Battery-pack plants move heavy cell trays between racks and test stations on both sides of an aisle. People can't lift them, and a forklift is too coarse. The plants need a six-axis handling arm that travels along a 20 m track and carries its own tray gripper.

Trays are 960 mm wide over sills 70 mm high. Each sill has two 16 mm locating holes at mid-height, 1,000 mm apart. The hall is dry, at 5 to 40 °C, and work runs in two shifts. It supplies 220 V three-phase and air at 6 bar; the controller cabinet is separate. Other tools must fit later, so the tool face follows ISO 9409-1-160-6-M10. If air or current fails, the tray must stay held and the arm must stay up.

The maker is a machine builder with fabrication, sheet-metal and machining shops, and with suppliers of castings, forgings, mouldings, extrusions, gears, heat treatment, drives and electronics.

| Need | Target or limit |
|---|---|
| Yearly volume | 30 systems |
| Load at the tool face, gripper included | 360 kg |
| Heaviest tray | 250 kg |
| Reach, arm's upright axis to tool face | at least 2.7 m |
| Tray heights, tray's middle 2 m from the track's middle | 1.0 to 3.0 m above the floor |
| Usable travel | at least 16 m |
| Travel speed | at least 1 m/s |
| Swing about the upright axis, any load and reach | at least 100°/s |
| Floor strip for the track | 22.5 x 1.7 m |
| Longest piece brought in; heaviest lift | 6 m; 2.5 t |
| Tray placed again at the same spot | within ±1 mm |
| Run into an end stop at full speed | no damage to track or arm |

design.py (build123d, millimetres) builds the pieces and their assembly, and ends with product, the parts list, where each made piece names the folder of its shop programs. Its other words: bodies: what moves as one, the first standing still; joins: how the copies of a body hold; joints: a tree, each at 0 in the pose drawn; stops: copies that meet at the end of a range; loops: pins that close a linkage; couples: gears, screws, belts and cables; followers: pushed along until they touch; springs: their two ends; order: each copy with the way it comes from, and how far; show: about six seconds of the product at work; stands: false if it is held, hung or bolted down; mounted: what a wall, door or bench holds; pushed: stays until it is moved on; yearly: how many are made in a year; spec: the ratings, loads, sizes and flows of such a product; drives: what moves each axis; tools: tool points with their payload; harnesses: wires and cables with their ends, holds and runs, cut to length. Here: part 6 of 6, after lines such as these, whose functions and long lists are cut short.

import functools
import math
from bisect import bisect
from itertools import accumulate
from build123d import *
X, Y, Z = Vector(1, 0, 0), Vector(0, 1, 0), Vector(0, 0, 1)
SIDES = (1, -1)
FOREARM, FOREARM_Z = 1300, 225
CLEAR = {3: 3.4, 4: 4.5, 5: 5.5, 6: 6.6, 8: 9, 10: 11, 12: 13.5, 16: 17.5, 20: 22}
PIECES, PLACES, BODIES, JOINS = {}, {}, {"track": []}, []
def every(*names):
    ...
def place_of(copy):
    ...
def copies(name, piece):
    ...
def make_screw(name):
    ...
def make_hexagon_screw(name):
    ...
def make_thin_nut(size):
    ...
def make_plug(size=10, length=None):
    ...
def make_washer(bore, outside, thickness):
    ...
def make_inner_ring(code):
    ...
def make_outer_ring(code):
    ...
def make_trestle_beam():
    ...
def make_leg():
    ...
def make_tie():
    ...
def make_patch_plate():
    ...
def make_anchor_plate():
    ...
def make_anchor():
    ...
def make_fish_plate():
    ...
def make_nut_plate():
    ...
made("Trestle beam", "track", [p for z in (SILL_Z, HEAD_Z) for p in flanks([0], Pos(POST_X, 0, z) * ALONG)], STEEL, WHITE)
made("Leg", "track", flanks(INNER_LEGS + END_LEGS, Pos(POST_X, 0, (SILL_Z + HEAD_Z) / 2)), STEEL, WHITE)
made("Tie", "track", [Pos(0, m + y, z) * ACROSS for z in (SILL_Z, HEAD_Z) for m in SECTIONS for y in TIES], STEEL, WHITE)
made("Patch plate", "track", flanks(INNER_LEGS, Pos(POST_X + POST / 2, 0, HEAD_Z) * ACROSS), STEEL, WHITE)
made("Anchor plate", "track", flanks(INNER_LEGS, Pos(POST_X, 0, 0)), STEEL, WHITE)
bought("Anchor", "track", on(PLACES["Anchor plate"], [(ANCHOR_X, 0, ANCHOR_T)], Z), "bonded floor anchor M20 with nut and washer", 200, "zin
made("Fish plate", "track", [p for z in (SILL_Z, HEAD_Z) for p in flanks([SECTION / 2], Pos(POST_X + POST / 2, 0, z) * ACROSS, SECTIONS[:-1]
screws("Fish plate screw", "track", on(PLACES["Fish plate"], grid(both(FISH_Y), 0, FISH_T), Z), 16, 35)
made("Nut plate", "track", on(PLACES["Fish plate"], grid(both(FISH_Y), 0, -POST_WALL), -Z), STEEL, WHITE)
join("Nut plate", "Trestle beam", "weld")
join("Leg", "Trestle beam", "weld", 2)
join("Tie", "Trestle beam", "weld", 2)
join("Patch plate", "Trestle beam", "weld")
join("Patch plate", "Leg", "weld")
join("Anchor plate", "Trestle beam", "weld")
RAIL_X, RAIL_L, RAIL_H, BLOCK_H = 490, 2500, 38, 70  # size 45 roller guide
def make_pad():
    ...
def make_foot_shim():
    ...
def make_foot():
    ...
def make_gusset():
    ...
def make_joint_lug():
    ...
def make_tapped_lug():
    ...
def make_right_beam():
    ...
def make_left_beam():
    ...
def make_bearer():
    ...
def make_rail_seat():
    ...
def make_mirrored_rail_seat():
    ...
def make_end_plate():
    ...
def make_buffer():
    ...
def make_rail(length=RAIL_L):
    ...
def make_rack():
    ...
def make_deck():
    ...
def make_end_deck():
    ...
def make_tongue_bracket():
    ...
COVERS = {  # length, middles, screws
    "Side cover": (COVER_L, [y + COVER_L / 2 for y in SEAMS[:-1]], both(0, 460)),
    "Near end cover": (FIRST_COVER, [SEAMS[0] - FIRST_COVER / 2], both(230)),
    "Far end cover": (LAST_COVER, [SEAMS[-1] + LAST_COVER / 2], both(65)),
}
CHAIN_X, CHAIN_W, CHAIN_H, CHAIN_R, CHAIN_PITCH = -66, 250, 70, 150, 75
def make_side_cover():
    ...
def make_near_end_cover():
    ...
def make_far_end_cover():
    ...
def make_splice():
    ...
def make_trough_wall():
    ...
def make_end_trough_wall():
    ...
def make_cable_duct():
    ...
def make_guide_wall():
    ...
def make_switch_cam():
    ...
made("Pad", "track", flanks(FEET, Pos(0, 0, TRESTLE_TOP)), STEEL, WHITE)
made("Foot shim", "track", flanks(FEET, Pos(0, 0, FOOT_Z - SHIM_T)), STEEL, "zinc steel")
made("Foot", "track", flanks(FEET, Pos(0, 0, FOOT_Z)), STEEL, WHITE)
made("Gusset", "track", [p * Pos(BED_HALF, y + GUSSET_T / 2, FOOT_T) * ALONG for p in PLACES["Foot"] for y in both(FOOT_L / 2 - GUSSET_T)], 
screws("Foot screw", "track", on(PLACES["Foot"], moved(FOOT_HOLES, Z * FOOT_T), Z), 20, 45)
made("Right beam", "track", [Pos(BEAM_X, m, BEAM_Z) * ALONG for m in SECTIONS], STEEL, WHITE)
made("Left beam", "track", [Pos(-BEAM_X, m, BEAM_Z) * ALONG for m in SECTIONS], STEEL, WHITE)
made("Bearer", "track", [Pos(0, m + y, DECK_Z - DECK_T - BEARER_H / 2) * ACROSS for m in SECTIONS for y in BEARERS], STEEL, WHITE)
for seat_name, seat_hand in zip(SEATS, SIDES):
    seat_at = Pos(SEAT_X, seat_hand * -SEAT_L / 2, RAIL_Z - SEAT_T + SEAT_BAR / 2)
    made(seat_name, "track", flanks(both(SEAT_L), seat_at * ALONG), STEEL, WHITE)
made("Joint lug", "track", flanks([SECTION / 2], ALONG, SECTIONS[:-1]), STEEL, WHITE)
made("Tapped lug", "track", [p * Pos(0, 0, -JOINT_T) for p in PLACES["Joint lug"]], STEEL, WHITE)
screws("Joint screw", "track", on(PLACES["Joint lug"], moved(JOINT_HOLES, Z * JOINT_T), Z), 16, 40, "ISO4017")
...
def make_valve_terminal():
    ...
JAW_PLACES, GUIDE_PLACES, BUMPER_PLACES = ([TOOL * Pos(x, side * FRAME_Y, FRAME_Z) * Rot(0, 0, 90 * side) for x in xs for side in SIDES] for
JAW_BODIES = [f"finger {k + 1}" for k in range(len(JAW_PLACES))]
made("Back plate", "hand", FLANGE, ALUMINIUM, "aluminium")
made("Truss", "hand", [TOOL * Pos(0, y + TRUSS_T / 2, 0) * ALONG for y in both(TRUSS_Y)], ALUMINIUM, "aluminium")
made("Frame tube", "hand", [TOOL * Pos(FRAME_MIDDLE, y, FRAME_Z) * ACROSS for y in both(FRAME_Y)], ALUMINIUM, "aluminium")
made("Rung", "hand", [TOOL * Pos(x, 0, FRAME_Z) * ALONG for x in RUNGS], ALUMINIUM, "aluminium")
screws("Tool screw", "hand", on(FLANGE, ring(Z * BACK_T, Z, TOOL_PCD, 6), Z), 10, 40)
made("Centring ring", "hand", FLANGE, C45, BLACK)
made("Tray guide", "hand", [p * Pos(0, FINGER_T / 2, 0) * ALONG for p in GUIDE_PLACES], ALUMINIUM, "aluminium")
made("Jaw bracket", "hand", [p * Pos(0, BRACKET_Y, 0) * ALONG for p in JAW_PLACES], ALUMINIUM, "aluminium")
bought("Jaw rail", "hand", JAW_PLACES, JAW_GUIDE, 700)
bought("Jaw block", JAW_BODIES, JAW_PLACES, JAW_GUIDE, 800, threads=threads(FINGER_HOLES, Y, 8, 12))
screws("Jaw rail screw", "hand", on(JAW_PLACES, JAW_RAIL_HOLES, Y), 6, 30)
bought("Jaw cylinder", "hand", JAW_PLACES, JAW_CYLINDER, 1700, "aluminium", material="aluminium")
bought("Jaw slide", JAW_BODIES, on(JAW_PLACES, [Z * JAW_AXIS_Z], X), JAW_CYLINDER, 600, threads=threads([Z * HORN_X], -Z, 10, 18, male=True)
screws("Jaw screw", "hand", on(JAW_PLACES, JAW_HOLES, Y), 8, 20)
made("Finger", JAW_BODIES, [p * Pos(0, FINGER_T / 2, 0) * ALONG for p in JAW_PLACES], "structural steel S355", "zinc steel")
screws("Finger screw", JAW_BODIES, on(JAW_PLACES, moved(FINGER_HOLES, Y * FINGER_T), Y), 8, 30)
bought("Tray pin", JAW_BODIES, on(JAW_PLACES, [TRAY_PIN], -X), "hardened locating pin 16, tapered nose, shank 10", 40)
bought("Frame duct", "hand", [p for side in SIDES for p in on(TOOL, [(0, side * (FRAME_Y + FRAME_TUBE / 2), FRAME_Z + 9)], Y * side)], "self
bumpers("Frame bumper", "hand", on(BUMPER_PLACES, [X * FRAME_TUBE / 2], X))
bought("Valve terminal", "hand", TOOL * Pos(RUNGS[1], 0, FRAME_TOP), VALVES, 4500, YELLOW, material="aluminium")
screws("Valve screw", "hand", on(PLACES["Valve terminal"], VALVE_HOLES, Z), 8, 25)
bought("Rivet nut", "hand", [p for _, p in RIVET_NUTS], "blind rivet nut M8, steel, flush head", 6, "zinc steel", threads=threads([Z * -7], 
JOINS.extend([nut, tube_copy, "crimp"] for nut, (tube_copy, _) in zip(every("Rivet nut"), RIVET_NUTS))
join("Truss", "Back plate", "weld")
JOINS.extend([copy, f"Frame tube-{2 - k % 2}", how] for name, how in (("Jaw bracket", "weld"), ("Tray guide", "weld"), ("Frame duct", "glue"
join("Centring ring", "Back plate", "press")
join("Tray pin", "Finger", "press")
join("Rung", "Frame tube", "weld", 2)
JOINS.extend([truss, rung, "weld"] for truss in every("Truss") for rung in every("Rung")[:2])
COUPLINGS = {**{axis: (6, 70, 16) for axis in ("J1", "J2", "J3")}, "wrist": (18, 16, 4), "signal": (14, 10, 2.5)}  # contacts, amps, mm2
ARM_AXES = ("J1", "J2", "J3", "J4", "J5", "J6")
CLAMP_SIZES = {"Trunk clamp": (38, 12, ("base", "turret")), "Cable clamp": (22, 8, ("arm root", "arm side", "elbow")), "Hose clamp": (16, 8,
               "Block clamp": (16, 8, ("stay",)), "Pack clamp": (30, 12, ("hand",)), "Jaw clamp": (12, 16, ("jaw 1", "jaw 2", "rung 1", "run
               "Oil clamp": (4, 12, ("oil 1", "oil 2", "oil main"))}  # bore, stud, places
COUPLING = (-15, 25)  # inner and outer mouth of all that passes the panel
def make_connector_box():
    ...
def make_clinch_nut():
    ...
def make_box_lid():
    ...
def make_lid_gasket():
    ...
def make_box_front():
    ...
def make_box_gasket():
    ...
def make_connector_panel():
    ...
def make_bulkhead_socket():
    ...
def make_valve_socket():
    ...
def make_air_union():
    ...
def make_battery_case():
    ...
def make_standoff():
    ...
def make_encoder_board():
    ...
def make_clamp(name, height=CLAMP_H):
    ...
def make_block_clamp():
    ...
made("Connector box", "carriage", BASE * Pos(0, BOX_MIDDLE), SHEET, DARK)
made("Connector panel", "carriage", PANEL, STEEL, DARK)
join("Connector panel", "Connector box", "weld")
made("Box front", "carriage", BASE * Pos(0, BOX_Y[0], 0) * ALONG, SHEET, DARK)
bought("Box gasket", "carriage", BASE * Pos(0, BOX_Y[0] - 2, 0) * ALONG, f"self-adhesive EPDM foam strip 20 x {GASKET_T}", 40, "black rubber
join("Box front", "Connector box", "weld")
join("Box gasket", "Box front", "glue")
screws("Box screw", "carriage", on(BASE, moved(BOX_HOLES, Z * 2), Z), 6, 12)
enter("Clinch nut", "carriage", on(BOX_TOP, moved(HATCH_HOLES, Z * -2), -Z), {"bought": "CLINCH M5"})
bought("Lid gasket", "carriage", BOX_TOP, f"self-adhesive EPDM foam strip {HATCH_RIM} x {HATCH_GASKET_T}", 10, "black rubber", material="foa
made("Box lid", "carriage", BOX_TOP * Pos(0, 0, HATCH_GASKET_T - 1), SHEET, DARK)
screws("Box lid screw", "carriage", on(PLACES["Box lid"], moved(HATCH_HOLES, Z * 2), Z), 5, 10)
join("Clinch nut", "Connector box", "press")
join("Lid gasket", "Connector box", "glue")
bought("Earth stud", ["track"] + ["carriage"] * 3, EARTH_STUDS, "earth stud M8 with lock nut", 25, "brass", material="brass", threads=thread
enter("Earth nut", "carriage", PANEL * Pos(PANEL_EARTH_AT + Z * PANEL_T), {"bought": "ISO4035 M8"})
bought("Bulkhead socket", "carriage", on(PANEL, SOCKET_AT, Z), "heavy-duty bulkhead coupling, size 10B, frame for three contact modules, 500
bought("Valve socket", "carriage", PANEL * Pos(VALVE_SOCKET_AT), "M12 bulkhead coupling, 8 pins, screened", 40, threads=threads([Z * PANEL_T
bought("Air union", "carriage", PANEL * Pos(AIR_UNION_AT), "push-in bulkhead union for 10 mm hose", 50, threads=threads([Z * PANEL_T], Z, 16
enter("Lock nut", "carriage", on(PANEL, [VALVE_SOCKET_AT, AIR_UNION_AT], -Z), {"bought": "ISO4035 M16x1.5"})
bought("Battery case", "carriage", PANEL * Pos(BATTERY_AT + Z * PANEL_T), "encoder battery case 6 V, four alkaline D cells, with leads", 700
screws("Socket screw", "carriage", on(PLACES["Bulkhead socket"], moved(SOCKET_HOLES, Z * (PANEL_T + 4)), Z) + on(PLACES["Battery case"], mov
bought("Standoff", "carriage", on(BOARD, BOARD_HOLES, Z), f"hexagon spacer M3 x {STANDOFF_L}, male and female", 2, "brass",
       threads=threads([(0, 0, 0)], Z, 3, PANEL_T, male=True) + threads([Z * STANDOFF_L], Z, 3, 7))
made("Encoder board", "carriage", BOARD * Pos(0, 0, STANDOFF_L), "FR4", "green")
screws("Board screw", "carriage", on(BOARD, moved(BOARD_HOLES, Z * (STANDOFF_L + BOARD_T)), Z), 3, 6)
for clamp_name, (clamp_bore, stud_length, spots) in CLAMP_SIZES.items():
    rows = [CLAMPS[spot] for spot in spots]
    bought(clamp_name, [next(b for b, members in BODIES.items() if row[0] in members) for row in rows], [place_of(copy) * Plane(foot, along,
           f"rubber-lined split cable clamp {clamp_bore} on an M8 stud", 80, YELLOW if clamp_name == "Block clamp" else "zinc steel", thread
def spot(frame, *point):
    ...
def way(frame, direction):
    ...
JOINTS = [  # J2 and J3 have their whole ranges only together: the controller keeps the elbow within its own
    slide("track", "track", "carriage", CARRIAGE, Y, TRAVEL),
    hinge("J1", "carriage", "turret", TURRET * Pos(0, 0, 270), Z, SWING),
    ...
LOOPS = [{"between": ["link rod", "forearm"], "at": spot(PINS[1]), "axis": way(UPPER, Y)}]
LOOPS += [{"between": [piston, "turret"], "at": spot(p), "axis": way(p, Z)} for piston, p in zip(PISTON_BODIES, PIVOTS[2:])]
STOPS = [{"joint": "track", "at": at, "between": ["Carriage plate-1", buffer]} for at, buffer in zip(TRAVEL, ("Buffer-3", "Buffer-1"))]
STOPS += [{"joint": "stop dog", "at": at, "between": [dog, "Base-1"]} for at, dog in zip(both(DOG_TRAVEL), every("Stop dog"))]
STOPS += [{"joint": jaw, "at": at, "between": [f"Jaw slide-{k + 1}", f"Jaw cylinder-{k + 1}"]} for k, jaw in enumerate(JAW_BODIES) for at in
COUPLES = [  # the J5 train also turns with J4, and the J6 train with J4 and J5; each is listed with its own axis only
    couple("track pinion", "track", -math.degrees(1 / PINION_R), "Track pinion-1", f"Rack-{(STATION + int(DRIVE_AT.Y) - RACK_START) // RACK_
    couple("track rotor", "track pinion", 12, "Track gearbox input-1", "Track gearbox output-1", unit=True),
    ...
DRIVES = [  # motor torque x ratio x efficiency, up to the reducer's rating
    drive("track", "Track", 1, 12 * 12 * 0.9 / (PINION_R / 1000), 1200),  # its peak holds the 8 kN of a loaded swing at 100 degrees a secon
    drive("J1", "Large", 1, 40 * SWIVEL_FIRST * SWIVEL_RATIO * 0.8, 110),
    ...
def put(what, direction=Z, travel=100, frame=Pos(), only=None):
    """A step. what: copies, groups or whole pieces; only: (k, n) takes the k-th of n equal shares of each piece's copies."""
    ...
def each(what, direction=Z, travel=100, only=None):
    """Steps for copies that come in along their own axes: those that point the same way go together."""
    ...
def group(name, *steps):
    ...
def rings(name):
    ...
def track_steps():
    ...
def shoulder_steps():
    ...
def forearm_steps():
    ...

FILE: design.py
def balancer_steps():
    for k, name in enumerate(CASK_BODIES):
        down, up = (functools.partial(put, direction=d, frame=CASKS[k], only=(k, 2)) for d in (-Z, Z))
        yield group(f"{name} piston", down("Balancer rod"), down("Piston"), down("Piston screw"), down("Guide strip"))
        yield group(f"{name} lid", down("Balancer lid"), down(f"Balancer eye-{k + 1}"), up("Eye screw"))
        yield group(name, down("Balancer tube"), down("Balancer collar"), each("Hose guard", X + Z) * k, up("Balancer head"), up("Rod bush"), up("Rod wiper"), each(f"Grease nipple-{k + 2}"),
                    down("Outer spring, Inner spring", travel=560), down(f"@{name} piston", travel=900),
                    down(f"@{name} lid"), down("Lid screw"), up("Rod stud"), up(f"Balancer eye-{k + 3}"), *(each(rings("Eye bearing"), -Z, only=(k + end, 4)) for end in (0, 2)))
        yield put(f"@{name}", frame=BALANCERS[k])  # it goes on with the lower arm upright, where its springs are all but free
    for k, frame in enumerate(PIVOTS):
        yield group(f"eye cap {k + 1}", put("Eye cap", Z, 100, frame, (k, 4)), put("Eye washer", -Z, 20, frame, (k, 4)))
        yield put(f"@eye cap {k + 1}", frame=frame)
    yield from [*each("Cap screw"), *each("Hose tray", -Z), *each("Tray screw", travel=20)]


def finishing_steps():
    yield from [*each("Cable stay, Rear stay"), *each("Stay screw"), *each("Hose clamp, Block clamp", travel=20)]
    yield group("connector box", put("Connector box"), put("Clinch nut", -Z, 20), put("Connector panel", Y), put("Box front", -Y), put("Box gasket", -Y), put("Lid gasket"),
                each("Earth stud-4", travel=30), each("Standoff"), each("Encoder board"), each("Board screw"),
                put("Bulkhead socket, Battery case, Valve socket, Air union", Y), each("Socket screw, Lock nut, Earth nut"))
    yield from [put("@connector box", [Y * 20, Z * 250]), put("Box screw"), put("Box lid", [Z * 10, Y * 30]), put("Box lid screw", travel=20)]
    for k, frame in enumerate(LARGE_MOTORS):
        yield group(f"motor cover {k + 1}", [put(what, Z, 50, frame, (k, 3)) for what in ("Motor cover flange", "Motor cover", "Motor cover lid")])
        yield put(f"@motor cover {k + 1}", Z, 320, frame)
    yield group("wrist motor cover", put("Wrist motor cover"), put("Wrist motor lid", -X, frame=UPPER))
    yield group("hood", put("Hood"), put("Hood back", X), put("Hood top"))
    yield from [put("@wrist motor cover", Z, 400, UPPER), put("@hood", travel=400), *each("Motor cover screw", travel=350), *each("Wrist cover screw, Hood screw", travel=20)]
    above = functools.partial(put, frame=TOOL)
    for k in range(len(JAW_PLACES)):
        yield group(f"pinned finger {k + 1}", put("Finger", only=(k, 4)), each("Tray pin", travel=30, only=(k, 4)))
    yield group("gripper", put("Frame tube"), above("Rung"), above("Truss"), put("Back plate", -X, frame=TOOL), above("Jaw bracket"), each("Tray guide", X), each("Centring ring", -Z),
                each("Rivet nut", travel=30), each("Frame duct, Frame bumper"), each("Jaw rail", Y, 20), each("Jaw rail screw", travel=40), each("Jaw block", X, 230),
                [put("Jaw cylinder, Jaw slide", Y, 20, frame, (k, 4)) for k, frame in enumerate(JAW_PLACES)], each("Jaw screw"),
                [put(f"@pinned finger {k + 1}", X, 150, frame) for k, frame in enumerate(JAW_PLACES)], each("Finger screw", travel=40),
                each("Pack clamp, Jaw clamp", travel=20), above("Valve terminal"), above("Valve screw"))
    yield from [put("@gripper", X, 50, TOOL), *each("Tool screw")]
    yield from [*each(COVERS, X), *each("Side cover screw", travel=20), *each("Splice", [X * -70, Z * 60]), put("Splice screw", travel=20)]


ORDER = [*track_steps(), *shoulder_steps(), *forearm_steps(), *balancer_steps(), *finishing_steps()]
OPEN, SHUT = dict.fromkeys(JAW_BODIES, JAW_STROKE), dict.fromkeys(JAW_BODIES, 0)
SHOW = [
    {"move": {"J2": 14, "J3": 4, "J5": 26, **OPEN}, "seconds": 1},
    {"move": SHUT, "seconds": 0.4},
    {"move": {"J2": 75, "J3": 30, "J5": 52}, "seconds": 1.4},
    {"move": {"track": -3000, "J1": 136, "J4": 40, "J6": -40}, "seconds": 3.4},
    {"move": {"J2": 35, "J3": 0, "J4": 0, "J5": 22, "J6": 0}, "seconds": 1.3},
    {"move": OPEN, "seconds": 0.4},
]


# ======== Wiring. The controller stands in a cabinet of its own; it fuses each rail, guards each motor against overload, and its stop circuit cuts the drives and drops the brakes.
# Rail           Source                  Load                                                    Cable
# 220 V drives   seven servo amplifiers  J1 to J3 36 A each, J4 to J6 and track 15 A each        U, V, W and PE of 16, 4 and 2.5 mm2; screened in the chain, but for the PE of 16
# 24 V brakes    brake outputs           J1 to J3 1.2 A each, J4 to J6 and track 0.8 A each      a pair of 1 mm2 for each motor
# 24 V encoders  controller's supply     0.22 A into the encoder board's fuse and converter      2x0.75: 0.2 V lost in chain and duct
# 5 V encoders   that converter, 2 A     J1 to J6 0.15 A each, 4.9 V at J6                       6x0.25 screened twisted pairs: supply, data, battery
# 5 V track      its amplifier           the track motor's encoder, 0.15 A                       6x0.5 screened twisted pairs
# 6 V backup     battery case            the counts of J1 to J6, through the board's diode       two leads
# 24 V control   controller's supply     valves 0.35 A, oil pump 1.3 A, overtravel switch 0.1 A  6x0.5 (6x0.34 on the arm), 4x0.75, 4x0.34; the switch goes to the safety input
# CANopen        controller's master     valve terminal, 29 m from the track's end               a pair of the valves' cable; 500 kbit/s, good for 100 m
# Earth          cabinet's earth bar     track, carriage, connector box; each motor by its PE    16 mm2 to each stud
# 6 bar air      shop's main             valve terminal, four jaw cylinders and their rod locks  hoses 10, 6 and 4; 3x0.25 from each cylinder's sensor
# In the arm the motors are fed by fine-stranded single cores. Through J1 they lie loose and greased, fill a sixth of the pipe, and wind round each other as the turret turns.
MOTOR_CORES = {"U": "black", "V": "brown", "W": "grey", "PE": "green-yellow", "brake +": "red", "brake -": "blue"}
COLOURS = ["brown", "white", "blue", "black", "grey", "pink", "green", "yellow", "red", "violet"]
AXIS_MOTORS = dict(zip(ARM_AXES, every("Large stator", "Wrist stator")))
AMPS = {**dict.fromkeys(ARM_AXES[:3], (36, 1.2, 16)), **dict.fromkeys(ARM_AXES[3:], (15, 0.8, 4)), "track": (15, 0.8, 2.5)}  # motor, brake, mm2
VALVE_NETS = [("+24V", 0.15), ("0V", 0.15), ("+24V valves", 0.35), ("0V valves", 0.35), ("CAN_H", 0.03), ("CAN_L", 0.03)]
SIGNAL_NETS = [("+24V_IN", 0.22), ("GND", 0.22), *((f"{axis}_{line}", 0.02) for axis in ARM_AXES for line in "AB")]


def end(copy, by, at, out, **more):
    return {"on": copy, "by": by, "at": spot(place_of(copy), at), "out": way(place_of(copy), out), **more}


def motor_ends(axis, copy, size, out):
    return {f"{axis} {kind}": end(copy, f"M{plug} 6", at, out, keyed="numbered sleeves") for kind, plug, at in zip(("power", "encoder"), size["plugs"], motor_sockets(size, out))}


def bulkhead(name, out, **more):
    pins, amps, area = COUPLINGS[name]
    return end(f"Bulkhead socket-{list(COUPLINGS).index(name) + 1}", f"heavy-duty {pins}", Z * COUPLING[out.Z > 0], out, amps=amps, mm2=area, row=list(Z), keyed="coding pins", **more)


def held(*names):
    clamps = dict(zip((name for _, _, spots in CLAMP_SIZES.values() for name in spots), every(*CLAMP_SIZES)))
    return {name: {"by": clamps[name], "at": spot(place_of(clamps[name]), Z * CLAMP_H), "along": way(place_of(clamps[name]), X)} for name in names}


def led(frame, *points):
    return [spot(frame, p) for p in points]


def motor_nets(axis):
    motor, brake, area = AMPS[axis]
    return [(f"{axis} {core}".replace(f"{axis} PE", "PE"), amps, f"{colour} {1 if amps == brake else area} mm2") for (core, colour), amps in zip(MOTOR_CORES.items(), (motor, motor, motor, 0, brake, brake))]


def coupling(axis):
    """A motor's coupling, and the first of its six pins there."""
    return (axis, 1) if axis in COUPLINGS else ("wrist", 6 * list(SHAFTS).index(axis) + 1)


def chain_cables(axes, cores=4):
    """cores: under each motor's screen. A large motor's earth runs beside its phases, so that their cable is thin enough for the chain's bend."""
    for k, axis in enumerate(axes):
        plug, pin = coupling(axis)
        yield cable(f"{cores}x{AMPS[axis][2]} screened chain cable", "cabinet", f"{plug} plug", motor_nets(axis)[:cores], 6 * k + 1, pin)
        if cores < 4:
            yield cable(f"1x{AMPS[axis][2]} chain cable", "cabinet", f"{plug} plug", motor_nets(axis)[3:4], 6 * k + 4, pin + 3)
        yield cable("2x1 screened chain cable", "cabinet", f"{plug} plug", motor_nets(axis)[4:], 6 * k + 5, pin + 4)


def single_cores():
    for axis in ARM_AXES:
        plug, pin = coupling(axis)
        yield from ([net, f"{plug} plug.{pin + n}", f"{axis} power.{n + 1}", f"{size} flex PTFE 600 V", amps] for n, (net, amps, size) in enumerate(motor_nets(axis)))


def encoder_nets(axis):
    return [("+5V", 0.15), ("GND", 0.15), (f"{axis}_A", 0.02), (f"{axis}_B", 0.02), ("VBAT", 0.01), ("GND", 0.01)]


def cable(kind, start, stop, nets, start_pin=1, stop_pin=1, **more):
    cores = [[net, str(start_pin + k), str(stop_pin + k), colour[0] if colour else COLOURS[k % len(COLOURS)], amps] for k, (net, amps, *colour) in enumerate(nets)]
    return {"kind": kind, "from": start, "to": stop, "cores": cores, **more}


def hose(start, stop, d=10):
    return {"kind": "PU air hose", "d": d, "from": start, "to": stop}


def sleeved(*via, cover="sleeve"):
    return {"via": list(via), "cover": cover}


def through_chain(lane, ends, runs, cables):
    """A harness that comes from the cabinet through the duct and one lane of the chain."""
    fixed, moving = (p + Vector(CHAIN_LANES[lane][0], -50) for p in CHAIN_ENDS)
    holds = {name: {"by": copy, "at": spot(CHAIN, p), "along": list(Y)} for name, copy, p in (("fixed", "Resting chain-1", fixed), ("moving", "Travelling chain-1", moving))}
    chain = {"via": ["fixed", round(math.pi * CHAIN_R - fixed.Y - moving.Y), spot(CHAIN, fixed.X, CHAIN_R, 0), "moving"], "chain": True, "in": "Resting chain-1"}
    return {"name": f"Chain {lane}", "after": "Chain screw-1", "ends": {"cabinet": {"by": "open", "at": spot(CHAIN, fixed - Y * 400), "out": list(Y)}, **ends}, "holds": holds,
            "runs": [["cabinet", 402, "fixed"], chain, *runs], "cables": cables}


def motor_leads(hold, axis, lengths, *points):
    return sleeved(hold, lengths[0], *points, f"{axis} power"), [hold, lengths[1], *points, f"{axis} encoder"]


def wrist_leads(axis, lengths, y, z):
    """Along the top of the gear case, and round to the sockets from behind."""
    across, up = dict(zip(SHAFTS, WRIST_MOTOR_AT))[axis]
    return motor_leads("elbow", axis, lengths, *led(UPPER, (-240, -y, z), (-480, -y, z), (-570, -(y + across) / 2, (z + FOREARM_Z + up + 83) / 2)))


def jaw_hoses(number, rear, side):
    """Three hoses and the sensor's cable from the valve terminal to one cylinder; those to the rear pass the truss and two clamps."""
    lines, ends = (("open", "fitting", -60), ("shut", "fitting", 25), ("sensor", "M8 3", -20), ("unlock", "fitting", 65)), {}
    for k, (line, plug, x) in enumerate(lines):
        port = ((-VALVE_L / 2, side * 75, 100 - 22 * k), -X) if rear else ((70 + 24 * k, side * VALVE_W / 2, 85), Y * side)
        ends |= {f"valve {line}": end("Valve terminal-1", plug, *port, keyed="numbered sleeves"), line: end(f"Jaw cylinder-{number}", plug, (x, 0, JAW_AXIS_Z + 32), Z)}
    first, last = f"rung {number}", f"jaw {number}"
    if rear:
        runs = [sleeved(first, 415, last, cover="ties")] + [run for (line, *_), a, b in zip(lines, (295, 290, 285, 320), (375, 370, 375, 375)) for run in ([f"valve {line}", a, first], [last, b, line])]
    else:
        runs = [[f"valve {line}", length, line] for (line, *_), length in zip(lines, (295, 400, 335, 455))]
    return {"name": f"Jaw {number}", "after": "Valve screw-1", "ends": ends, "holds": held(first, last) if rear else {}, "runs": runs,
            "cables": [hose("valve open", "open", 6), hose("valve shut", "shut", 6), hose("valve unlock", "unlock", 4),
                       cable("3x0.25 sensor cable", "valve sensor", "sensor", [("+24V", 0.02), ("0V", 0.02), (f"jaw {number} shut", 0.01)])]}


def oil_line(name, start, stop, *via):
    return {"name": f"Oil to {name}", "after": "Pump screw-1" if start["on"] == "Oil pump-1" else "Meter screw-1", "ends": {"from": start, "to": stop}, "holds": held(*(stay for stay in via if isinstance(stay, str))),
            "runs": [["from", *via, "to"]], "cables": [{**hose("from", "to", 4), "kind": "PA oil hose"}]}


def oil_lines():
    """From the pump to each side's meter, and from there to its three blocks and the rack's brush."""
    mains = [350], [440, *led(CARRIAGE, (-220, 660, 90)), "oil main", 480]
    rears = [510, *led(CARRIAGE, (-325, 640, 25), (-330, 790, 45))], [440, *led(CARRIAGE, (458, 600, 45), (458, 780, 70))]
    for n, side in enumerate((-1, 1)):
        meter, flank = f"Oil meter-{n + 1}", ("left", "right")[n]
        yield oil_line(f"{flank} meter", end("Oil pump-1", "fitting", (62, 24 * n - 36, 220), X), end(meter, "fitting", Z * METER_H, Z), *mains[n])
        for row, x, out, via, fitting in zip(("front", "middle", "rear"), (-12, 12, 12), (-Y, -Y, Y), ([475, f"oil {n + 1}", 400], [250], rears[n]), every("Oil fitting")[n::2]):
            yield oil_line(f"{flank} {row} block", end(meter, "fitting", Vector(side * x, 0, METER_H / 2) + out * 15, out), end(fitting, "fitting", Z * FITTING_H, Z), *via)
    yield oil_line("rack", end("Oil meter-2", "fitting", (-12, 15, METER_H / 2), Y), end("Oil brush-1", "fitting", Z * 10, Z), 135)


EARTH = cable("single-core chain cable", "cabinet", "stud", [("PE", 0, "green-yellow 16 mm2")], d=9)
IN_BOX = {"after": "Box screw-1"}  # the couplings are mated as the open box is set down; board and earth strap follow through the hatch
HARNESSES = [
    through_chain("power", {f"{axis} plug": bulkhead(axis, Z) for axis in ARM_AXES[:3]},
                  [sleeved("moving", length, f"{axis} plug", cover="ties") for axis, length in zip(ARM_AXES, (440, 440, 450))], [*chain_cables(ARM_AXES[:3], cores=3)]),
    through_chain("wrist", {"wrist plug": bulkhead("wrist", Z)}, [sleeved("moving", 465, "wrist plug", cover="ties")], [*chain_cables(ARM_AXES[3:])]),
    through_chain("signal", {"base": bulkhead("signal", Z)}, [["moving", 480, "base"]],
                  [cable("2x0.75 chain cable", "cabinet", "base", SIGNAL_NETS[:2]), cable("12x0.25 screened twisted-pair chain cable", "cabinet", "base", SIGNAL_NETS[2:], 3, 3)]),
    through_chain("air", {"valves": end("Valve socket-1", "M12 8", Z * COUPLING[1], Z), "air": end("Air union-1", "fitting", Z * COUPLING[1], Z)},
                  [["moving", 520, "valves"], ["moving", 555, "air"]], [cable("6x0.5 screened twisted-pair chain cable", "cabinet", "valves", VALVE_NETS), hose("cabinet", "air")]),
    through_chain("track", motor_ends("track", "Track stator-1", SMALL, -Z),
                  [["moving", 575, *led(CARRIAGE, (60, 900, 190), (190, 760, 205)), "track power"], ["moving", 630, *led(CARRIAGE, (50, 860, 170), (190, 725, 205)), "track encoder"]],
                  [cable("6x2.5 screened chain cable", "cabinet", "track power", motor_nets("track")),
                   cable("6x0.5 screened twisted-pair chain cable", "cabinet", "track encoder", encoder_nets("track"), 7)]),
    through_chain("service", {"pump": end("Oil pump-1", "M12 4", (62, 0, 260), X), "switch": end("Overtravel switch-1", "M12 4", Z * 20, Z, keyed="yellow plug")},
                  [["moving", 480, "pump"], ["moving", 390, "switch"]],
                  [cable("4x0.75 chain cable", "cabinet", "pump", [("+24V pump", 1.3), ("oil level", 0.01), ("0V pump", 1.3), ("oil pressure", 0.01)]),
                   cable("4x0.34 chain cable", "cabinet", "switch", [("+24V", 0.1), ("overtravel 1", 0.01), ("0V", 0.1), ("overtravel 2", 0.01)], 5)]),
    through_chain("earth", {"stud": end("Earth stud-2", "ring M8", Z * 6, Y)}, [["moving", 495, *led(CARRIAGE, (EARTH_AT.X, 950, BRIDGE_H + 22)), "stud"]], [EARTH]),
    {"name": "Track earth", "ends": {"stud": end("Earth stud-1", "ring M8", Z * 6, -Y), "cabinet": {"by": "open", "at": spot(place_of("Earth stud-1"), 0, -1100, 6), "out": list(Z)}},
     "runs": [["cabinet", 1125, "stud"]], "cables": [EARTH]},
    {"name": "Box earth", "after": "Earth stud-3", "ends": {"carriage": end("Earth stud-3", "ring M8", Z * 6, Y), "panel": end("Earth stud-4", "ring M8", Z * 6, Y, row=list(-Y), **IN_BOX)},
     "runs": [["carriage", 240, *led(BASE, (-180, 470, 70), (-180, 540, 122)), "panel"]], "wires": [["PE", "carriage.1", "panel.1", "green-yellow 16 mm2 flex", 0]]},
    *oil_lines(),
    {"name": "Arm", "after": every("Hose clamp")[-1],
     "ends": {**{f"{name} plug": bulkhead(name, -Z) for name in tuple(COUPLINGS)[:4]},
              "valves": end("Valve socket-1", "M12 8", Z * COUPLING[0], -Z), "air": end("Air union-1", "fitting", Z * COUPLING[0], -Z),
              **{f"{axis} board": {"board": "Encoder board-1", "ref": axis, "keyed": "numbered sleeves", **IN_BOX} for axis in ARM_AXES},
              **{name: plug for axis, copy in AXIS_MOTORS.items() for name, plug in motor_ends(axis, copy, *((SMALL, Z) if axis in SHAFTS else (LARGE, -Y))).items()},
              "retractor valves": end("Retractor-1", "M12 8", RETRACTOR_IN + X * 12, -Y), "retractor air": end("Retractor-1", "fitting", RETRACTOR_IN - X * 12, -Y)},
     "holds": {**held(*tuple(CLAMPS)[:10]), "encoders": {"at": spot(BASE, -35, 420, 105), "along": [-0.4, 0.8, 0.45]},
               "deck": {"at": spot(TURRET, CHEEK_HOLE[0], -30, CHEEK_HOLE[1]), "along": way(TURRET, Y)},
               **{axis: {"at": spot(TURRET, 375 + 15 * side, side * 500, 610), "along": way(TURRET, Vector(0.45, 0.6 * side, 0.65))} for axis, side in zip(("J2", "J3"), SIDES)},
               "inlet": {"at": spot(place_of("Retractor-1"), RETRACTOR_IN + Vector(0, -110, -40)), "along": way(UPPER, Vector(0, 0.7, 0.7))}},
     "runs": [*(sleeved(f"{name} plug", length, "base", cover="ties") for name, length in zip(COUPLINGS, (295, 260, 240, 245))),
              ["valves", 315, "base"], ["air", 350, "base"], ["encoders", 150, "base"],
              *([f"{axis} board", length, "encoders"] for axis, length in zip(ARM_AXES, (185, 175, 167, 165, 165, 165))),
              ["base", 975, *led(BASE, (0, 70, 80), (0, -8, 210)), *led(TURRET, (-8, -10, 400), (45, 80, 570)), "turret"],
              sleeved("turret", 210, "deck"), *motor_leads("deck", "J1", (275, 280)),
              sleeved("turret", 485, *led(TURRET, (CHEEK_HOLE[0], 253, CHEEK_HOLE[1])), "J2"), *motor_leads("J2", "J2", (150, 190)),
              sleeved("deck", 510, *led(TURRET, (CHEEK_HOLE[0], -253, CHEEK_HOLE[1])), "J3"), *motor_leads("J3", "J3", (147, 205)),
              sleeved("turret", 730, *led(TURRET, (330, 112, 740), (440, 108, 930)), "arm root"),
              sleeved("arm root", 715, *led(LOWER, (430, 30, -10), (590, -150, 5)), "arm side"),
              sleeved("arm side", 655, *led(UPPER, (60, -235, 150)), "elbow"),
              *wrist_leads("J4", (795, 830), 165, 447), *wrist_leads("J5", (865, 760), 195, 412), *wrist_leads("J6", (990, 1030), 135, 475),
              sleeved("deck", 650, *led(TURRET, (150, -205, 660), (30, -215, 860), (-70, -270, 1000)), "cheek"), sleeved("cheek", 535, "belly"), sleeved("belly", 545, "stay"),
              sleeved("stay", 570, "pivot"), sleeved("pivot", 1050, "balancer"), sleeved("balancer", 800, "inlet"), ["inlet", 87, "retractor valves"], ["inlet", 125, "retractor air"]],
     "wires": [*single_cores()],
     "cables": [*(cable("6x0.25 screened twisted-pair robot cable", f"{axis} board", f"{axis} encoder", encoder_nets(axis)) for axis in ARM_AXES),
                cable("6x0.34 screened twisted-pair robot cable", "valves", "retractor valves", VALVE_NETS), hose("air", "retractor air")]},
    {"name": "Encoder link", "after": "Socket screw-1", "ends": {"socket": bulkhead("signal", -Z), "board": {"board": "Encoder board-1", "ref": "J7"}}, "runs": [sleeved("socket", 230, "board", cover="twisted")],
     "wires": [[net, f"socket.{k + 1}", f"board.{k + 1}", f"AWG24 {COLOURS[k % len(COLOURS)]}", amps] for k, (net, amps) in enumerate(SIGNAL_NETS)]},
    {"name": "Battery", "after": "Socket screw-1", "ends": {"case": end("Battery case-1", "lead", (0, 0, 0), -Z), "board": {"board": "Encoder board-1", "ref": "J8"}},
     "runs": [sleeved("case", 175, "board", cover="twisted")], "wires": [["+6V", "case.1", "board.1", "AWG24 red", 0.01], ["GND", "case.2", "board.2", "AWG24 black", 0.01]]},
    {"name": "Hose pack",  # a wearing part: near the ends of the travel of J4 and J6 it bends tighter than its rating
     "ends": {"outlet": end("Retractor-1", "lead", RETRACTOR_ANCHOR, -X), "valves": end("Valve terminal-1", "M12 8", (-VALVE_L / 2, 15, 70), -X),
              "air": end("Valve terminal-1", "fitting", (-VALVE_L / 2, -15, 70), -X)},
     "holds": held("hand"),
     "runs": [sleeved("outlet", 2900, *led(place_of("Retractor-1"), (400, -145, 56), (70, -160, 56), (-80, -35, 56), (70, 90, 56), (400, 85, 56), RETRACTOR_OUT - X * 90, RETRACTOR_OUT),
                      *led(WRIST, (-300, 260, 200), (-120, 330, -30), (90, 315, 35)), "hand", cover="conduit 23"),
              *(["hand", length, *led(TOOL, (180, 190, 170), (240, 60, 60), (290, 0, -170)), name] for name, length in (("valves", 720), ("air", 760)))],
     "cables": [cable("6x0.34 screened twisted-pair robot cable", "outlet", "valves", VALVE_NETS), hose("outlet", "air")]},
    *(jaw_hoses(2 * k + n + 1, x < 0, side) for k, x in enumerate(JAWS) for n, side in enumerate(SIDES)),
]

if __name__ == "__main__":
    assembly = Compound(children=[
        *copies("Trestle beam", make_trestle_beam()),  # Trestle beam
        *copies("Leg", make_leg()),  # Leg
        *copies("Tie", make_tie()),  # Tie
        *copies("Patch plate", make_patch_plate()),  # Patch plate
        *copies("Anchor plate", make_anchor_plate()),  # Anchor plate
        *copies("Anchor", make_anchor()),  # Anchor
        *copies("Fish plate", make_fish_plate()),  # Fish plate
        *copies("Fish plate screw", make_screw("Fish plate screw")),  # Fish plate screw
        *copies("Nut plate", make_nut_plate()),  # Nut plate
        *copies("Pad", make_pad()),  # Pad
        *copies("Foot shim", make_foot_shim()),  # Foot shim
        *copies("Foot", make_foot()),  # Foot
        *copies("Gusset", make_gusset()),  # Gusset
        *copies("Foot screw", make_screw("Foot screw")),  # Foot screw
        *copies("Right beam", make_right_beam()),  # Right beam
        *copies("Left beam", make_left_beam()),  # Left beam
        *copies("Bearer", make_bearer()),  # Bearer
        *copies("Rail seat", make_rail_seat()),  # Rail seat
        *copies("Mirrored rail seat", make_mirrored_rail_seat()),  # Mirrored rail seat
        *copies("Joint lug", make_joint_lug()),  # Joint lug
        *copies("Tapped lug", make_tapped_lug()),  # Tapped lug
        *copies("Joint screw", make_hexagon_screw("Joint screw")),  # Joint screw
        *copies("End plate", make_end_plate()),  # End plate
        *copies("Buffer", make_buffer()),  # Buffer
        *copies("Rail", make_rail()),  # Rail
        *copies("End rail", make_rail(RAIL_L / 2)),  # End rail
        *copies("Rail screw", make_screw("Rail screw")),  # Rail screw
        *copies("Rack", make_rack()),  # Rack
        *copies("Rack screw", make_screw("Rack screw")),  # Rack screw
        *copies("Deck", make_deck()),  # Deck
        *copies("End deck", make_end_deck()),  # End deck
        *copies("Tongue bracket", make_tongue_bracket()),  # Tongue bracket
        *copies("Deck screw", make_screw("Deck screw")),  # Deck screw
        *copies("Side cover", make_side_cover()),  # Side cover
        *copies("Near end cover", make_near_end_cover()),  # Near end cover
        *copies("Far end cover", make_far_end_cover()),  # Far end cover
        *copies("Side cover screw", make_screw("Side cover screw")),  # Side cover screw
        *copies("Splice", make_splice()),  # Splice
        *copies("Splice screw", make_screw("Splice screw")),  # Splice screw
        *copies("Trough wall", make_trough_wall()),  # Trough wall
        *copies("End trough wall", make_end_trough_wall()),  # End trough wall
        *copies("Cable duct", make_cable_duct()),  # Cable duct
        *copies("Guide wall", make_guide_wall()),  # Guide wall
        *copies("Duct screw", make_screw("Duct screw")),  # Duct screw
        *copies("Switch cam", make_switch_cam()),  # Switch cam
        *copies("Trough screw", make_screw("Trough screw")),  # Trough screw
        *copies("Guide block", make_guide_block()),  # Guide block
        *copies("Carriage plate", make_carriage_plate()),  # Carriage plate
        *copies("Block screw", make_screw("Block screw")),  # Block screw
        *copies("Riser bar", make_riser_bar()),  # Riser bar
        *copies("Adapter plate", make_adapter_plate()),  # Adapter plate
        *copies("Track gearbox", make_track_gearbox()),  # Track gearbox
        *copies("Track gearbox output", make_track_gearbox_output()),  # Track gearbox output
        *copies("Track gearbox input", make_track_gearbox_input()),  # Track gearbox input
        *copies("Track pinion", make_track_pinion()),  # Track pinion
        *copies("Track pinion washer", make_washer(CLEAR[GEARBOX_TAP], 56, 5)),  # Track pinion washer
        *copies("Track pinion screw", make_screw("Track pinion screw")),  # Track pinion screw
        *copies("Gearbox screw", make_screw("Gearbox screw")),  # Gearbox screw
        *copies("Jack block", make_jack_block()),  # Jack block
        *copies("Jack screw", make_plug(10, JACK_L)),  # Jack screw
        *copies("Jack nut", make_thin_nut(10)),  # Jack nut
        *copies("Track stator", make_track_stator()),  # Track stator
        *copies("Track rotor", make_track_rotor()),  # Track rotor
        *copies("Track motor screw", make_screw("Track motor screw")),  # Track motor screw
        *copies("Hood stand", make_hood_stand()),  # Hood stand
        *copies("Hood gusset", make_hood_gusset()),  # Hood gusset
        *copies("Hood", make_hood()),  # Hood
        *copies("Hood top", make_hood_top()),  # Hood top
        *copies("Hood back", make_hood_back()),  # Hood back
        *copies("Hood screw", make_screw("Hood screw")),  # Hood screw
        *copies("Chain bridge", make_chain_bridge()),  # Chain bridge
        *copies("Oil tank", make_oil_tank()),  # Oil tank
        *copies("Oil pump", make_oil_pump()),  # Oil pump
        *copies("Pump screw", make_screw("Pump screw")),  # Pump screw
        *copies("Oil meter", make_oil_meter()),  # Oil meter
        *copies("Meter screw", make_screw("Meter screw")),  # Meter screw
        *copies("Oil fitting", make_oil_fitting()),  # Oil fitting
        *copies("Oil seal", make_oil_seal()),  # Oil seal
        *copies("Oil brush", make_oil_brush()),  # Oil brush
        *copies("Carriage screw", make_screw("Carriage screw")),  # Carriage screw
        *copies("Overtravel switch", make_overtravel_switch()),  # Overtravel switch
        *copies("Earth stud", make_earth_stud()),  # Earth stud
        *copies("Resting chain", make_resting_chain()),  # Resting chain
        *copies("Travelling chain", make_travelling_chain()),  # Travelling chain
        *copies("Chain screw", make_screw("Chain screw")),  # Chain screw
        *copies("Base", make_base()),  # Base
        *copies("Base dowel", make_base_dowel()),  # Base dowel
        *copies("Base screw", make_screw("Base screw")),  # Base screw
        *copies("Eyebolt", make_eyebolt()),  # Eyebolt
        *copies("Base plug", make_plug()),  # Base plug
        *copies("Stop rod", make_stop_rod()),  # Stop rod
        *copies("Stop dog", make_stop_dog()),  # Stop dog
        *copies("Crush tube", make_crush_tube()),  # Crush tube
        *copies("Swivel carrier", make_swivel_carrier()),  # Swivel carrier
        *copies("Swivel case", make_swivel_case()),  # Swivel case
        *copies("Swivel input", make_swivel_input()),  # Swivel input
        *copies("Swivel carrier screw", make_screw("Swivel carrier screw")),  # Swivel carrier screw
        *copies("Swivel case screw", make_screw("Swivel case screw")),  # Swivel case screw
        *copies("Centre gear", make_centre_gear()),  # Centre gear
        *copies("Centre gear screw", make_screw("Centre gear screw")),  # Centre gear screw
        *copies("Swivel pinion", make_swivel_pinion()),  # Swivel pinion
        *copies("Swivel washer", make_washer(CLEAR[12], 44, 4)),  # Swivel washer
        *copies("Swivel pinion screw", make_screw("Swivel pinion screw")),  # Swivel pinion screw
        *copies("Turret", make_turret()),  # Turret
        *copies("Swivel plug", make_plug(12)),  # Swivel plug
        *copies("Pinion bearing inner ring", make_inner_ring("6011")),  # Pinion bearing inner ring
        *copies("Pinion bearing outer ring", make_outer_ring("6011")),  # Pinion bearing outer ring
        *copies("Peg sleeve", make_peg_sleeve()),  # Peg sleeve
        *copies("Lever bumper", make_bumper("Lever bumper")),  # Lever bumper
        *copies("Rating plate", make_rating_plate()),  # Rating plate
        *copies("Zero plate", make_zero_plate()),  # Zero plate
        *copies("Cable pipe", make_cable_pipe()),  # Cable pipe
        *copies("Pipe screw", make_screw("Pipe screw")),  # Pipe screw
        *copies("Pipe seal", make_pipe_seal()),  # Pipe seal
        *copies("Cable stay", make_cable_stay()),  # Cable stay
        *copies("Rear stay", make_rear_stay()),  # Rear stay
        *copies("Stay screw", make_screw("Stay screw")),  # Stay screw
        *copies("Lower arm", make_lower_arm()),  # Lower arm
        *copies("Lever", make_lever()),  # Lever
        *copies("Elbow bumper", make_bumper("Elbow bumper")),  # Elbow bumper
        *copies("Shoulder case", make_shoulder_case()),  # Shoulder case
        *copies("Shoulder carrier", make_shoulder_carrier()),  # Shoulder carrier
        *copies("Input gear", make_input_gear()),  # Input gear
        *copies("Output screw", make_screw("Output screw")),  # Output screw
        *copies("Output dowel", make_output_dowel()),  # Output dowel
        *copies("Motor plate", make_motor_plate()),  # Motor plate
        *copies("Shoulder plug", make_plug()),  # Shoulder plug
        *copies("Ring screw", make_screw("Ring screw")),  # Ring screw
        *copies("Large stator", make_large_stator()),  # Large stator
        *copies("Large rotor", make_large_rotor()),  # Large rotor
        *copies("Large motor seal", make_o_ring(LARGE)),  # Large motor seal
        *copies("Large motor screw", make_screw("Large motor screw")),  # Large motor screw
        *copies("Motor cover flange", make_motor_cover_flange()),  # Motor cover flange
        *copies("Motor cover", make_motor_cover()),  # Motor cover
        *copies("Motor cover lid", make_motor_cover_lid()),  # Motor cover lid
        *copies("Motor cover screw", make_screw("Motor cover screw")),  # Motor cover screw
        *copies("Lever bearing inner ring", make_inner_ring("61852")),  # Lever bearing inner ring
        *copies("Lever bearing outer ring", make_outer_ring("61852")),  # Lever bearing outer ring
        *copies("Counterweight", make_counterweight()),  # Counterweight
        *copies("Weight rib", make_weight_rib()),  # Weight rib
        *copies("Weight screw", make_screw("Weight screw")),  # Weight screw
        *copies("Link rod", make_link_rod()),  # Link rod
        *copies("Rod pin", make_rod_pin()),  # Rod pin
        *copies("Pin sleeve", make_pin_sleeve()),  # Pin sleeve
        *copies("Pin screw", make_screw("Pin screw")),  # Pin screw
        *copies("Sleeve screw", make_screw("Sleeve screw")),  # Sleeve screw

        *copies("Rod bearing inner ring", make_inner_ring("22208")),  # Rod bearing inner ring
        *copies("Rod bearing outer ring", make_outer_ring("22208")),  # Rod bearing outer ring
        *copies("Elbow shaft", make_elbow_shaft()),  # Elbow shaft
        *copies("Elbow bush", make_elbow_bush()),  # Elbow bush
        *copies("Elbow nut", make_elbow_nut()),  # Elbow nut
        *copies("Elbow shim", make_elbow_shim()),  # Elbow shim
        *copies("Elbow screw", make_screw("Elbow screw")),  # Elbow screw
        *copies("Balancer pin", make_balancer_pin()),  # Balancer pin
        *copies("Balancer pin screw", make_screw("Balancer pin screw")),  # Balancer pin screw
        *copies("Balancer eye", make_balancer_eye()),  # Balancer eye
        *copies("Eye bearing inner ring", make_inner_ring("22208")),  # Eye bearing inner ring
        *copies("Eye bearing outer ring", make_outer_ring("22208")),  # Eye bearing outer ring
        *copies("Eye cap", make_eye_cap()),  # Eye cap
        *copies("Eye washer", make_washer(*EYE_WASHER)),  # Eye washer
        *copies("Cap screw", make_screw("Cap screw")),  # Cap screw
        *copies("Balancer tube", make_balancer_tube()),  # Balancer tube
        *copies("Balancer collar", make_balancer_collar()),  # Balancer collar
        *copies("Hose guard", make_hose_guard()),  # Hose guard
        *copies("Hose tray", make_hose_tray()),  # Hose tray
        *copies("Tray screw", make_screw("Tray screw")),  # Tray screw
        *copies("Balancer head", make_balancer_head()),  # Balancer head
        *copies("Rod bush", make_rod_bush()),  # Rod bush
        *copies("Balancer lid", make_balancer_lid()),  # Balancer lid
        *copies("Lid screw", make_screw("Lid screw")),  # Lid screw
        *copies("Eye screw", make_screw("Eye screw")),  # Eye screw
        *copies("Piston", make_piston()),  # Piston
        *copies("Guide strip", make_guide_strip()),  # Guide strip
        *copies("Rod wiper", make_rod_wiper()),  # Rod wiper
        *copies("Grease nipple", make_grease_nipple()),  # Grease nipple
        *copies("Balancer rod", make_balancer_rod()),  # Balancer rod
        *copies("Piston screw", make_screw("Piston screw")),  # Piston screw
        *copies("Rod stud", make_rod_stud()),  # Rod stud
        *copies("Outer spring", make_outer_spring()),  # Outer spring
        *copies("Inner spring", make_inner_spring()),  # Inner spring
        *copies("Forearm", make_forearm()),  # Forearm
        *copies("Elbow bearing inner ring", make_inner_ring("32014")),  # Elbow bearing inner ring
        *copies("Elbow bearing outer ring", make_outer_ring("32014")),  # Elbow bearing outer ring
        *copies("Elbow seal", make_elbow_seal()),  # Elbow seal
        *copies("Forearm plug", make_plug()),  # Forearm plug
        *copies("Gear case", make_gear_case()),  # Gear case
        *copies("Case dowel", make_case_dowel()),  # Case dowel
        *copies("Case diamond pin", make_case_diamond_pin()),  # Case diamond pin
        *copies("Case plug", make_plug()),  # Case plug
        *copies("Case screw", make_screw("Case screw")),  # Case screw
        *copies("Wrist stator", make_wrist_stator()),  # Wrist stator
        *copies("Wrist rotor", make_wrist_rotor()),  # Wrist rotor
        *copies("Wrist motor seal", make_o_ring(SMALL)),  # Wrist motor seal
        *copies("Wrist motor screw", make_screw("Wrist motor screw")),  # Wrist motor screw
        *copies("J4 pinion", make_j4_pinion()),  # J4 pinion
        *copies("J4 wheel", make_j4_wheel()),  # J4 wheel
        *copies("J4 shaft", make_j4_shaft()),  # J4 shaft
        *copies("J4 rear journal", make_j4_rear_journal()),  # J4 rear journal
        *copies("J4 front journal", make_j4_front_journal()),  # J4 front journal
        *copies("J5 pinion", make_j5_pinion()),  # J5 pinion
        *copies("J5 wheel", make_j5_wheel()),  # J5 wheel
        *copies("J5 shaft", make_j5_shaft()),  # J5 shaft
        *copies("J5 rear journal", make_j5_rear_journal()),  # J5 rear journal
        *copies("J5 front journal", make_j5_front_journal()),  # J5 front journal
        *copies("J6 pinion", make_j6_pinion()),  # J6 pinion
        *copies("J6 wheel", make_j6_wheel()),  # J6 wheel
        *copies("J6 shaft", make_j6_shaft()),  # J6 shaft
        *copies("J6 rear journal", make_j6_rear_journal()),  # J6 rear journal
        *copies("J6 front journal", make_j6_front_journal()),  # J6 front journal
        *copies("Pinion washer", make_washer(CLEAR[8], 28, 3)),  # Pinion washer
        *copies("Pinion screw", make_screw("Pinion screw")),  # Pinion screw
        *copies("Set screw", make_plug(6)),  # Set screw
        *copies("J4 shaft bearing inner ring", make_inner_ring("6010")),  # J4 shaft bearing inner ring
        *copies("J4 shaft bearing outer ring", make_outer_ring("6010")),  # J4 shaft bearing outer ring
        *copies("J5 rear bearing inner ring", make_inner_ring("6007")),  # J5 rear bearing inner ring
        *copies("J5 rear bearing outer ring", make_outer_ring("6007")),  # J5 rear bearing outer ring
        *copies("J6 rear bearing inner ring", make_inner_ring("6003")),  # J6 rear bearing inner ring
        *copies("J6 rear bearing outer ring", make_outer_ring("6003")),  # J6 rear bearing outer ring
        *copies("Needle bearing", make_needle_bearing()),  # Needle bearing
        *copies("J4 seal", lip_seal(*J4_SEAL)),  # J4 seal
        *copies("J4 spacer", make_j4_spacer()),  # J4 spacer
        *copies("J5 spacer", make_j5_spacer()),  # J5 spacer
        *copies("Wrist motor cover", make_wrist_motor_cover()),  # Wrist motor cover
        *copies("Wrist motor lid", make_wrist_motor_lid()),  # Wrist motor lid
        *copies("Wrist cover screw", make_screw("Wrist cover screw")),  # Wrist cover screw
        *copies("Retractor leg", make_retractor_leg()),  # Retractor leg
        *copies("Retractor", make_retractor()),  # Retractor
        *copies("Leg screw", make_screw("Leg screw")),  # Leg screw
        *copies("Retractor screw", make_screw("Retractor screw")),  # Retractor screw
        *copies("Roll case", make_roll_case()),  # Roll case
        *copies("Roll carrier", make_roll_carrier()),  # Roll carrier
        *copies("Roll input", make_roll_input()),  # Roll input
        *copies("Roll screw", make_screw("Roll screw")),  # Roll screw
        *copies("Roll plug", make_plug()),  # Roll plug
        *copies("Wrist fork", make_wrist_fork()),  # Wrist fork
        *copies("Fork plug", make_plug()),  # Fork plug
        *copies("Fork screw", make_screw("Fork screw")),  # Fork screw
        *copies("Knuckle", make_knuckle()),  # Knuckle
        *copies("Knuckle plug", make_plug()),  # Knuckle plug
        *copies("Prong cover", make_prong_cover()),  # Prong cover
        *copies("Prong screw", make_screw("Prong screw")),  # Prong screw
        *copies("Prong plug", make_plug()),  # Prong plug
        *copies("Bend case", make_wrist_case(FORK_Y)),  # Bend case
        *copies("Bend carrier", make_bend_carrier()),  # Bend carrier
        *copies("Bend input", make_wrist_input()),  # Bend input
        *copies("Trunnion", make_trunnion()),  # Trunnion
        *copies("Disc screw", make_screw("Disc screw")),  # Disc screw
        *copies("Bend screw", make_screw("Bend screw")),  # Bend screw
        *copies("Twist case", make_wrist_case(TWIST_FLANGE)),  # Twist case
        *copies("Twist carrier", make_twist_carrier()),  # Twist carrier
        *copies("Twist input", make_wrist_input()),  # Twist input
        *copies("Twist screw", make_screw("Twist screw")),  # Twist screw
        *copies("Tool flange", make_tool_flange()),  # Tool flange
        *copies("Flange screw", make_screw("Flange screw")),  # Flange screw
        *copies("Tool dowel", make_tool_dowel()),  # Tool dowel
        *copies("Cross shaft", make_cross_shaft()),  # Cross shaft
        *copies("Long cross shaft", make_long_cross_shaft()),  # Long cross shaft
        *copies("Bend shaft", make_bend_shaft()),  # Bend shaft
        *copies("Knuckle shaft", make_knuckle_shaft()),  # Knuckle shaft
        *copies("Twist shaft", make_twist_shaft()),  # Twist shaft
        *copies("Key", make_key("Key")),  # Key
        *copies("Long key", make_key("Long key")),  # Long key
        *copies("Low key", make_key("Low key")),  # Low key
        *copies("Outer mitre", make_outer_mitre()),  # Outer mitre
        *copies("Inner mitre", make_inner_mitre()),  # Inner mitre
        *copies("Small mitre", make_small_mitre()),  # Small mitre
        *copies("Knuckle mitre", make_knuckle_mitre()),  # Knuckle mitre
        *copies("Twist mitre", make_twist_mitre()),  # Twist mitre
        *copies("Driven mitre", make_driven_mitre()),  # Driven mitre
        *copies("Train pinion", make_train_pinion()),  # Train pinion
        *copies("Idler", make_idler()),  # Idler
        *copies("Train wheel", make_train_wheel()),  # Train wheel
        *copies("Idler stud", make_idler_stud()),  # Idler stud
        *copies("Wide spacer", make_wide_spacer()),  # Wide spacer
        *copies("Cross spacer", make_cross_spacer()),  # Cross spacer
        *copies("Long spacer", make_long_spacer()),  # Long spacer
        *copies("Pinion spacer", make_pinion_spacer()),  # Pinion spacer
        *copies("Mitre spacer", make_mitre_spacer()),  # Mitre spacer
        *copies("Gear washer", make_gear_washer()),  # Gear washer
        *copies("Wheel washer", make_wheel_washer()),  # Wheel washer
        *copies("Gear screw", make_screw("Gear screw")),  # Gear screw
        *copies("Keeper", make_keeper()),  # Keeper
        *copies("Keeper screw", make_screw("Keeper screw")),  # Keeper screw
        *copies("Retainer shim", make_retainer_shim()),  # Retainer shim
        *copies("Retainer", make_retainer()),  # Retainer
        *copies("Retainer screw", make_screw("Retainer screw")),  # Retainer screw
        *copies("Bearing cup", make_bearing_cup()),  # Bearing cup
        *copies("Cup screw", make_screw("Cup screw")),  # Cup screw
        *copies("Twist bearing inner ring", make_inner_ring("3206")),  # Twist bearing inner ring
        *copies("Twist bearing outer ring", make_outer_ring("3206")),  # Twist bearing outer ring
        *copies("J5 front bearing inner ring", make_inner_ring("6007")),  # J5 front bearing inner ring
        *copies("J5 front bearing outer ring", make_outer_ring("6007")),  # J5 front bearing outer ring
        *copies("J5 cross bearing inner ring", make_inner_ring("6004")),  # J5 cross bearing inner ring
        *copies("J5 cross bearing outer ring", make_outer_ring("6004")),  # J5 cross bearing outer ring
        *copies("J6 cross bearing inner ring", make_inner_ring("6004")),  # J6 cross bearing inner ring

        *copies("J6 cross bearing outer ring", make_outer_ring("6004")),  # J6 cross bearing outer ring
        *copies("Trunnion bearing inner ring", make_inner_ring("32006")),  # Trunnion bearing inner ring
        *copies("Trunnion bearing outer ring", make_outer_ring("32006")),  # Trunnion bearing outer ring
        *copies("Idler bearing inner ring", make_inner_ring("6004")),  # Idler bearing inner ring
        *copies("Idler bearing outer ring", make_outer_ring("6004")),  # Idler bearing outer ring
        *copies("Knuckle bearing inner ring", make_inner_ring("6014")),  # Knuckle bearing inner ring
        *copies("Knuckle bearing outer ring", make_outer_ring("6014")),  # Knuckle bearing outer ring
        *copies("Knuckle seal", make_knuckle_seal()),  # Knuckle seal
        *copies("Back plate", make_back_plate()),  # Back plate
        *copies("Truss", make_truss()),  # Truss
        *copies("Frame tube", make_frame_tube()),  # Frame tube
        *copies("Rung", make_rung()),  # Rung
        *copies("Tool screw", make_screw("Tool screw")),  # Tool screw
        *copies("Centring ring", make_centring_ring()),  # Centring ring
        *copies("Tray guide", make_tray_guide()),  # Tray guide
        *copies("Jaw bracket", make_jaw_bracket()),  # Jaw bracket
        *copies("Jaw rail", make_jaw_rail()),  # Jaw rail
        *copies("Jaw block", make_jaw_block()),  # Jaw block
        *copies("Jaw rail screw", make_screw("Jaw rail screw")),  # Jaw rail screw
        *copies("Jaw cylinder", make_jaw_cylinder()),  # Jaw cylinder
        *copies("Jaw slide", make_jaw_slide()),  # Jaw slide
        *copies("Jaw screw", make_screw("Jaw screw")),  # Jaw screw
        *copies("Finger", make_finger()),  # Finger
        *copies("Finger screw", make_screw("Finger screw")),  # Finger screw
        *copies("Tray pin", make_tray_pin()),  # Tray pin
        *copies("Frame duct", make_frame_duct()),  # Frame duct
        *copies("Frame bumper", make_bumper("Frame bumper")),  # Frame bumper
        *copies("Valve terminal", make_valve_terminal()),  # Valve terminal
        *copies("Valve screw", make_screw("Valve screw")),  # Valve screw
        *copies("Rivet nut", make_rivet_nut()),  # Rivet nut
        *copies("Connector box", make_connector_box()),  # Connector box
        *copies("Connector panel", make_connector_panel()),  # Connector panel
        *copies("Box front", make_box_front()),  # Box front
        *copies("Box gasket", make_box_gasket()),  # Box gasket
        *copies("Box screw", make_screw("Box screw")),  # Box screw
        *copies("Clinch nut", make_clinch_nut()),  # Clinch nut
        *copies("Lid gasket", make_lid_gasket()),  # Lid gasket
        *copies("Box lid", make_box_lid()),  # Box lid
        *copies("Box lid screw", make_screw("Box lid screw")),  # Box lid screw
        *copies("Earth nut", make_thin_nut(8)),  # Earth nut
        *copies("Bulkhead socket", make_bulkhead_socket()),  # Bulkhead socket
        *copies("Valve socket", make_valve_socket()),  # Valve socket
        *copies("Air union", make_air_union()),  # Air union
        *copies("Lock nut", make_thin_nut(16)),  # Lock nut
        *copies("Battery case", make_battery_case()),  # Battery case
        *copies("Socket screw", make_screw("Socket screw")),  # Socket screw
        *copies("Standoff", make_standoff()),  # Standoff
        *copies("Encoder board", make_encoder_board()),  # Encoder board
        *copies("Board screw", make_screw("Board screw")),  # Board screw
        *copies("Trunk clamp", make_clamp("Trunk clamp")),  # Trunk clamp
        *copies("Cable clamp", make_clamp("Cable clamp")),  # Cable clamp
        *copies("Hose clamp", make_clamp("Hose clamp")),  # Hose clamp
        *copies("Block clamp", make_block_clamp()),  # Block clamp
        *copies("Pack clamp", make_clamp("Pack clamp")),  # Pack clamp
        *copies("Jaw clamp", make_clamp("Jaw clamp")),  # Jaw clamp
        *copies("Oil clamp", make_clamp("Oil clamp")),  # Oil clamp
    ])

product = {
    "name": "Six-axis 360 kg parallel-link robot on a 20 m seventh-axis track",
    "yearly": 30,
    "pieces": PIECES,
    "bodies": BODIES,
    "joins": JOINS,
    "joints": JOINTS,
    "stops": STOPS,
    "followers": [{"joint": "stop dog", "between": ["Stop dog-1", "Turret-1"], "pushed": True}],
    "loops": LOOPS,
    "couples": COUPLES,
    "drives": DRIVES,
    "tools": [{"on": "Tool flange-1", "at": spot(TOOL), "payload_kg": 360}],  # the 77 kg gripper and a tray of 283 kg, which ask at most 1920 N m of J5 and 1290 of J6
    "springs": [{"copy": f"{name}-{k + 1}", "from": [PISTON_BODIES[k], spot(p, 0, 0, PISTON_Z)], "to": [CASK_BODIES[k], spot(p, 0, 0, PISTON_Z + SPRING_L)]}
                for name in SPRINGS for k, p in enumerate(CASKS)],
    "harnesses": HARNESSES,
    "order": ORDER,
    "show": SHOW,
    "stands": False,
    "mounted": every("Anchor plate", "Anchor"),
    "spec": {"grams": 12_500_000, "volts": 220},
}
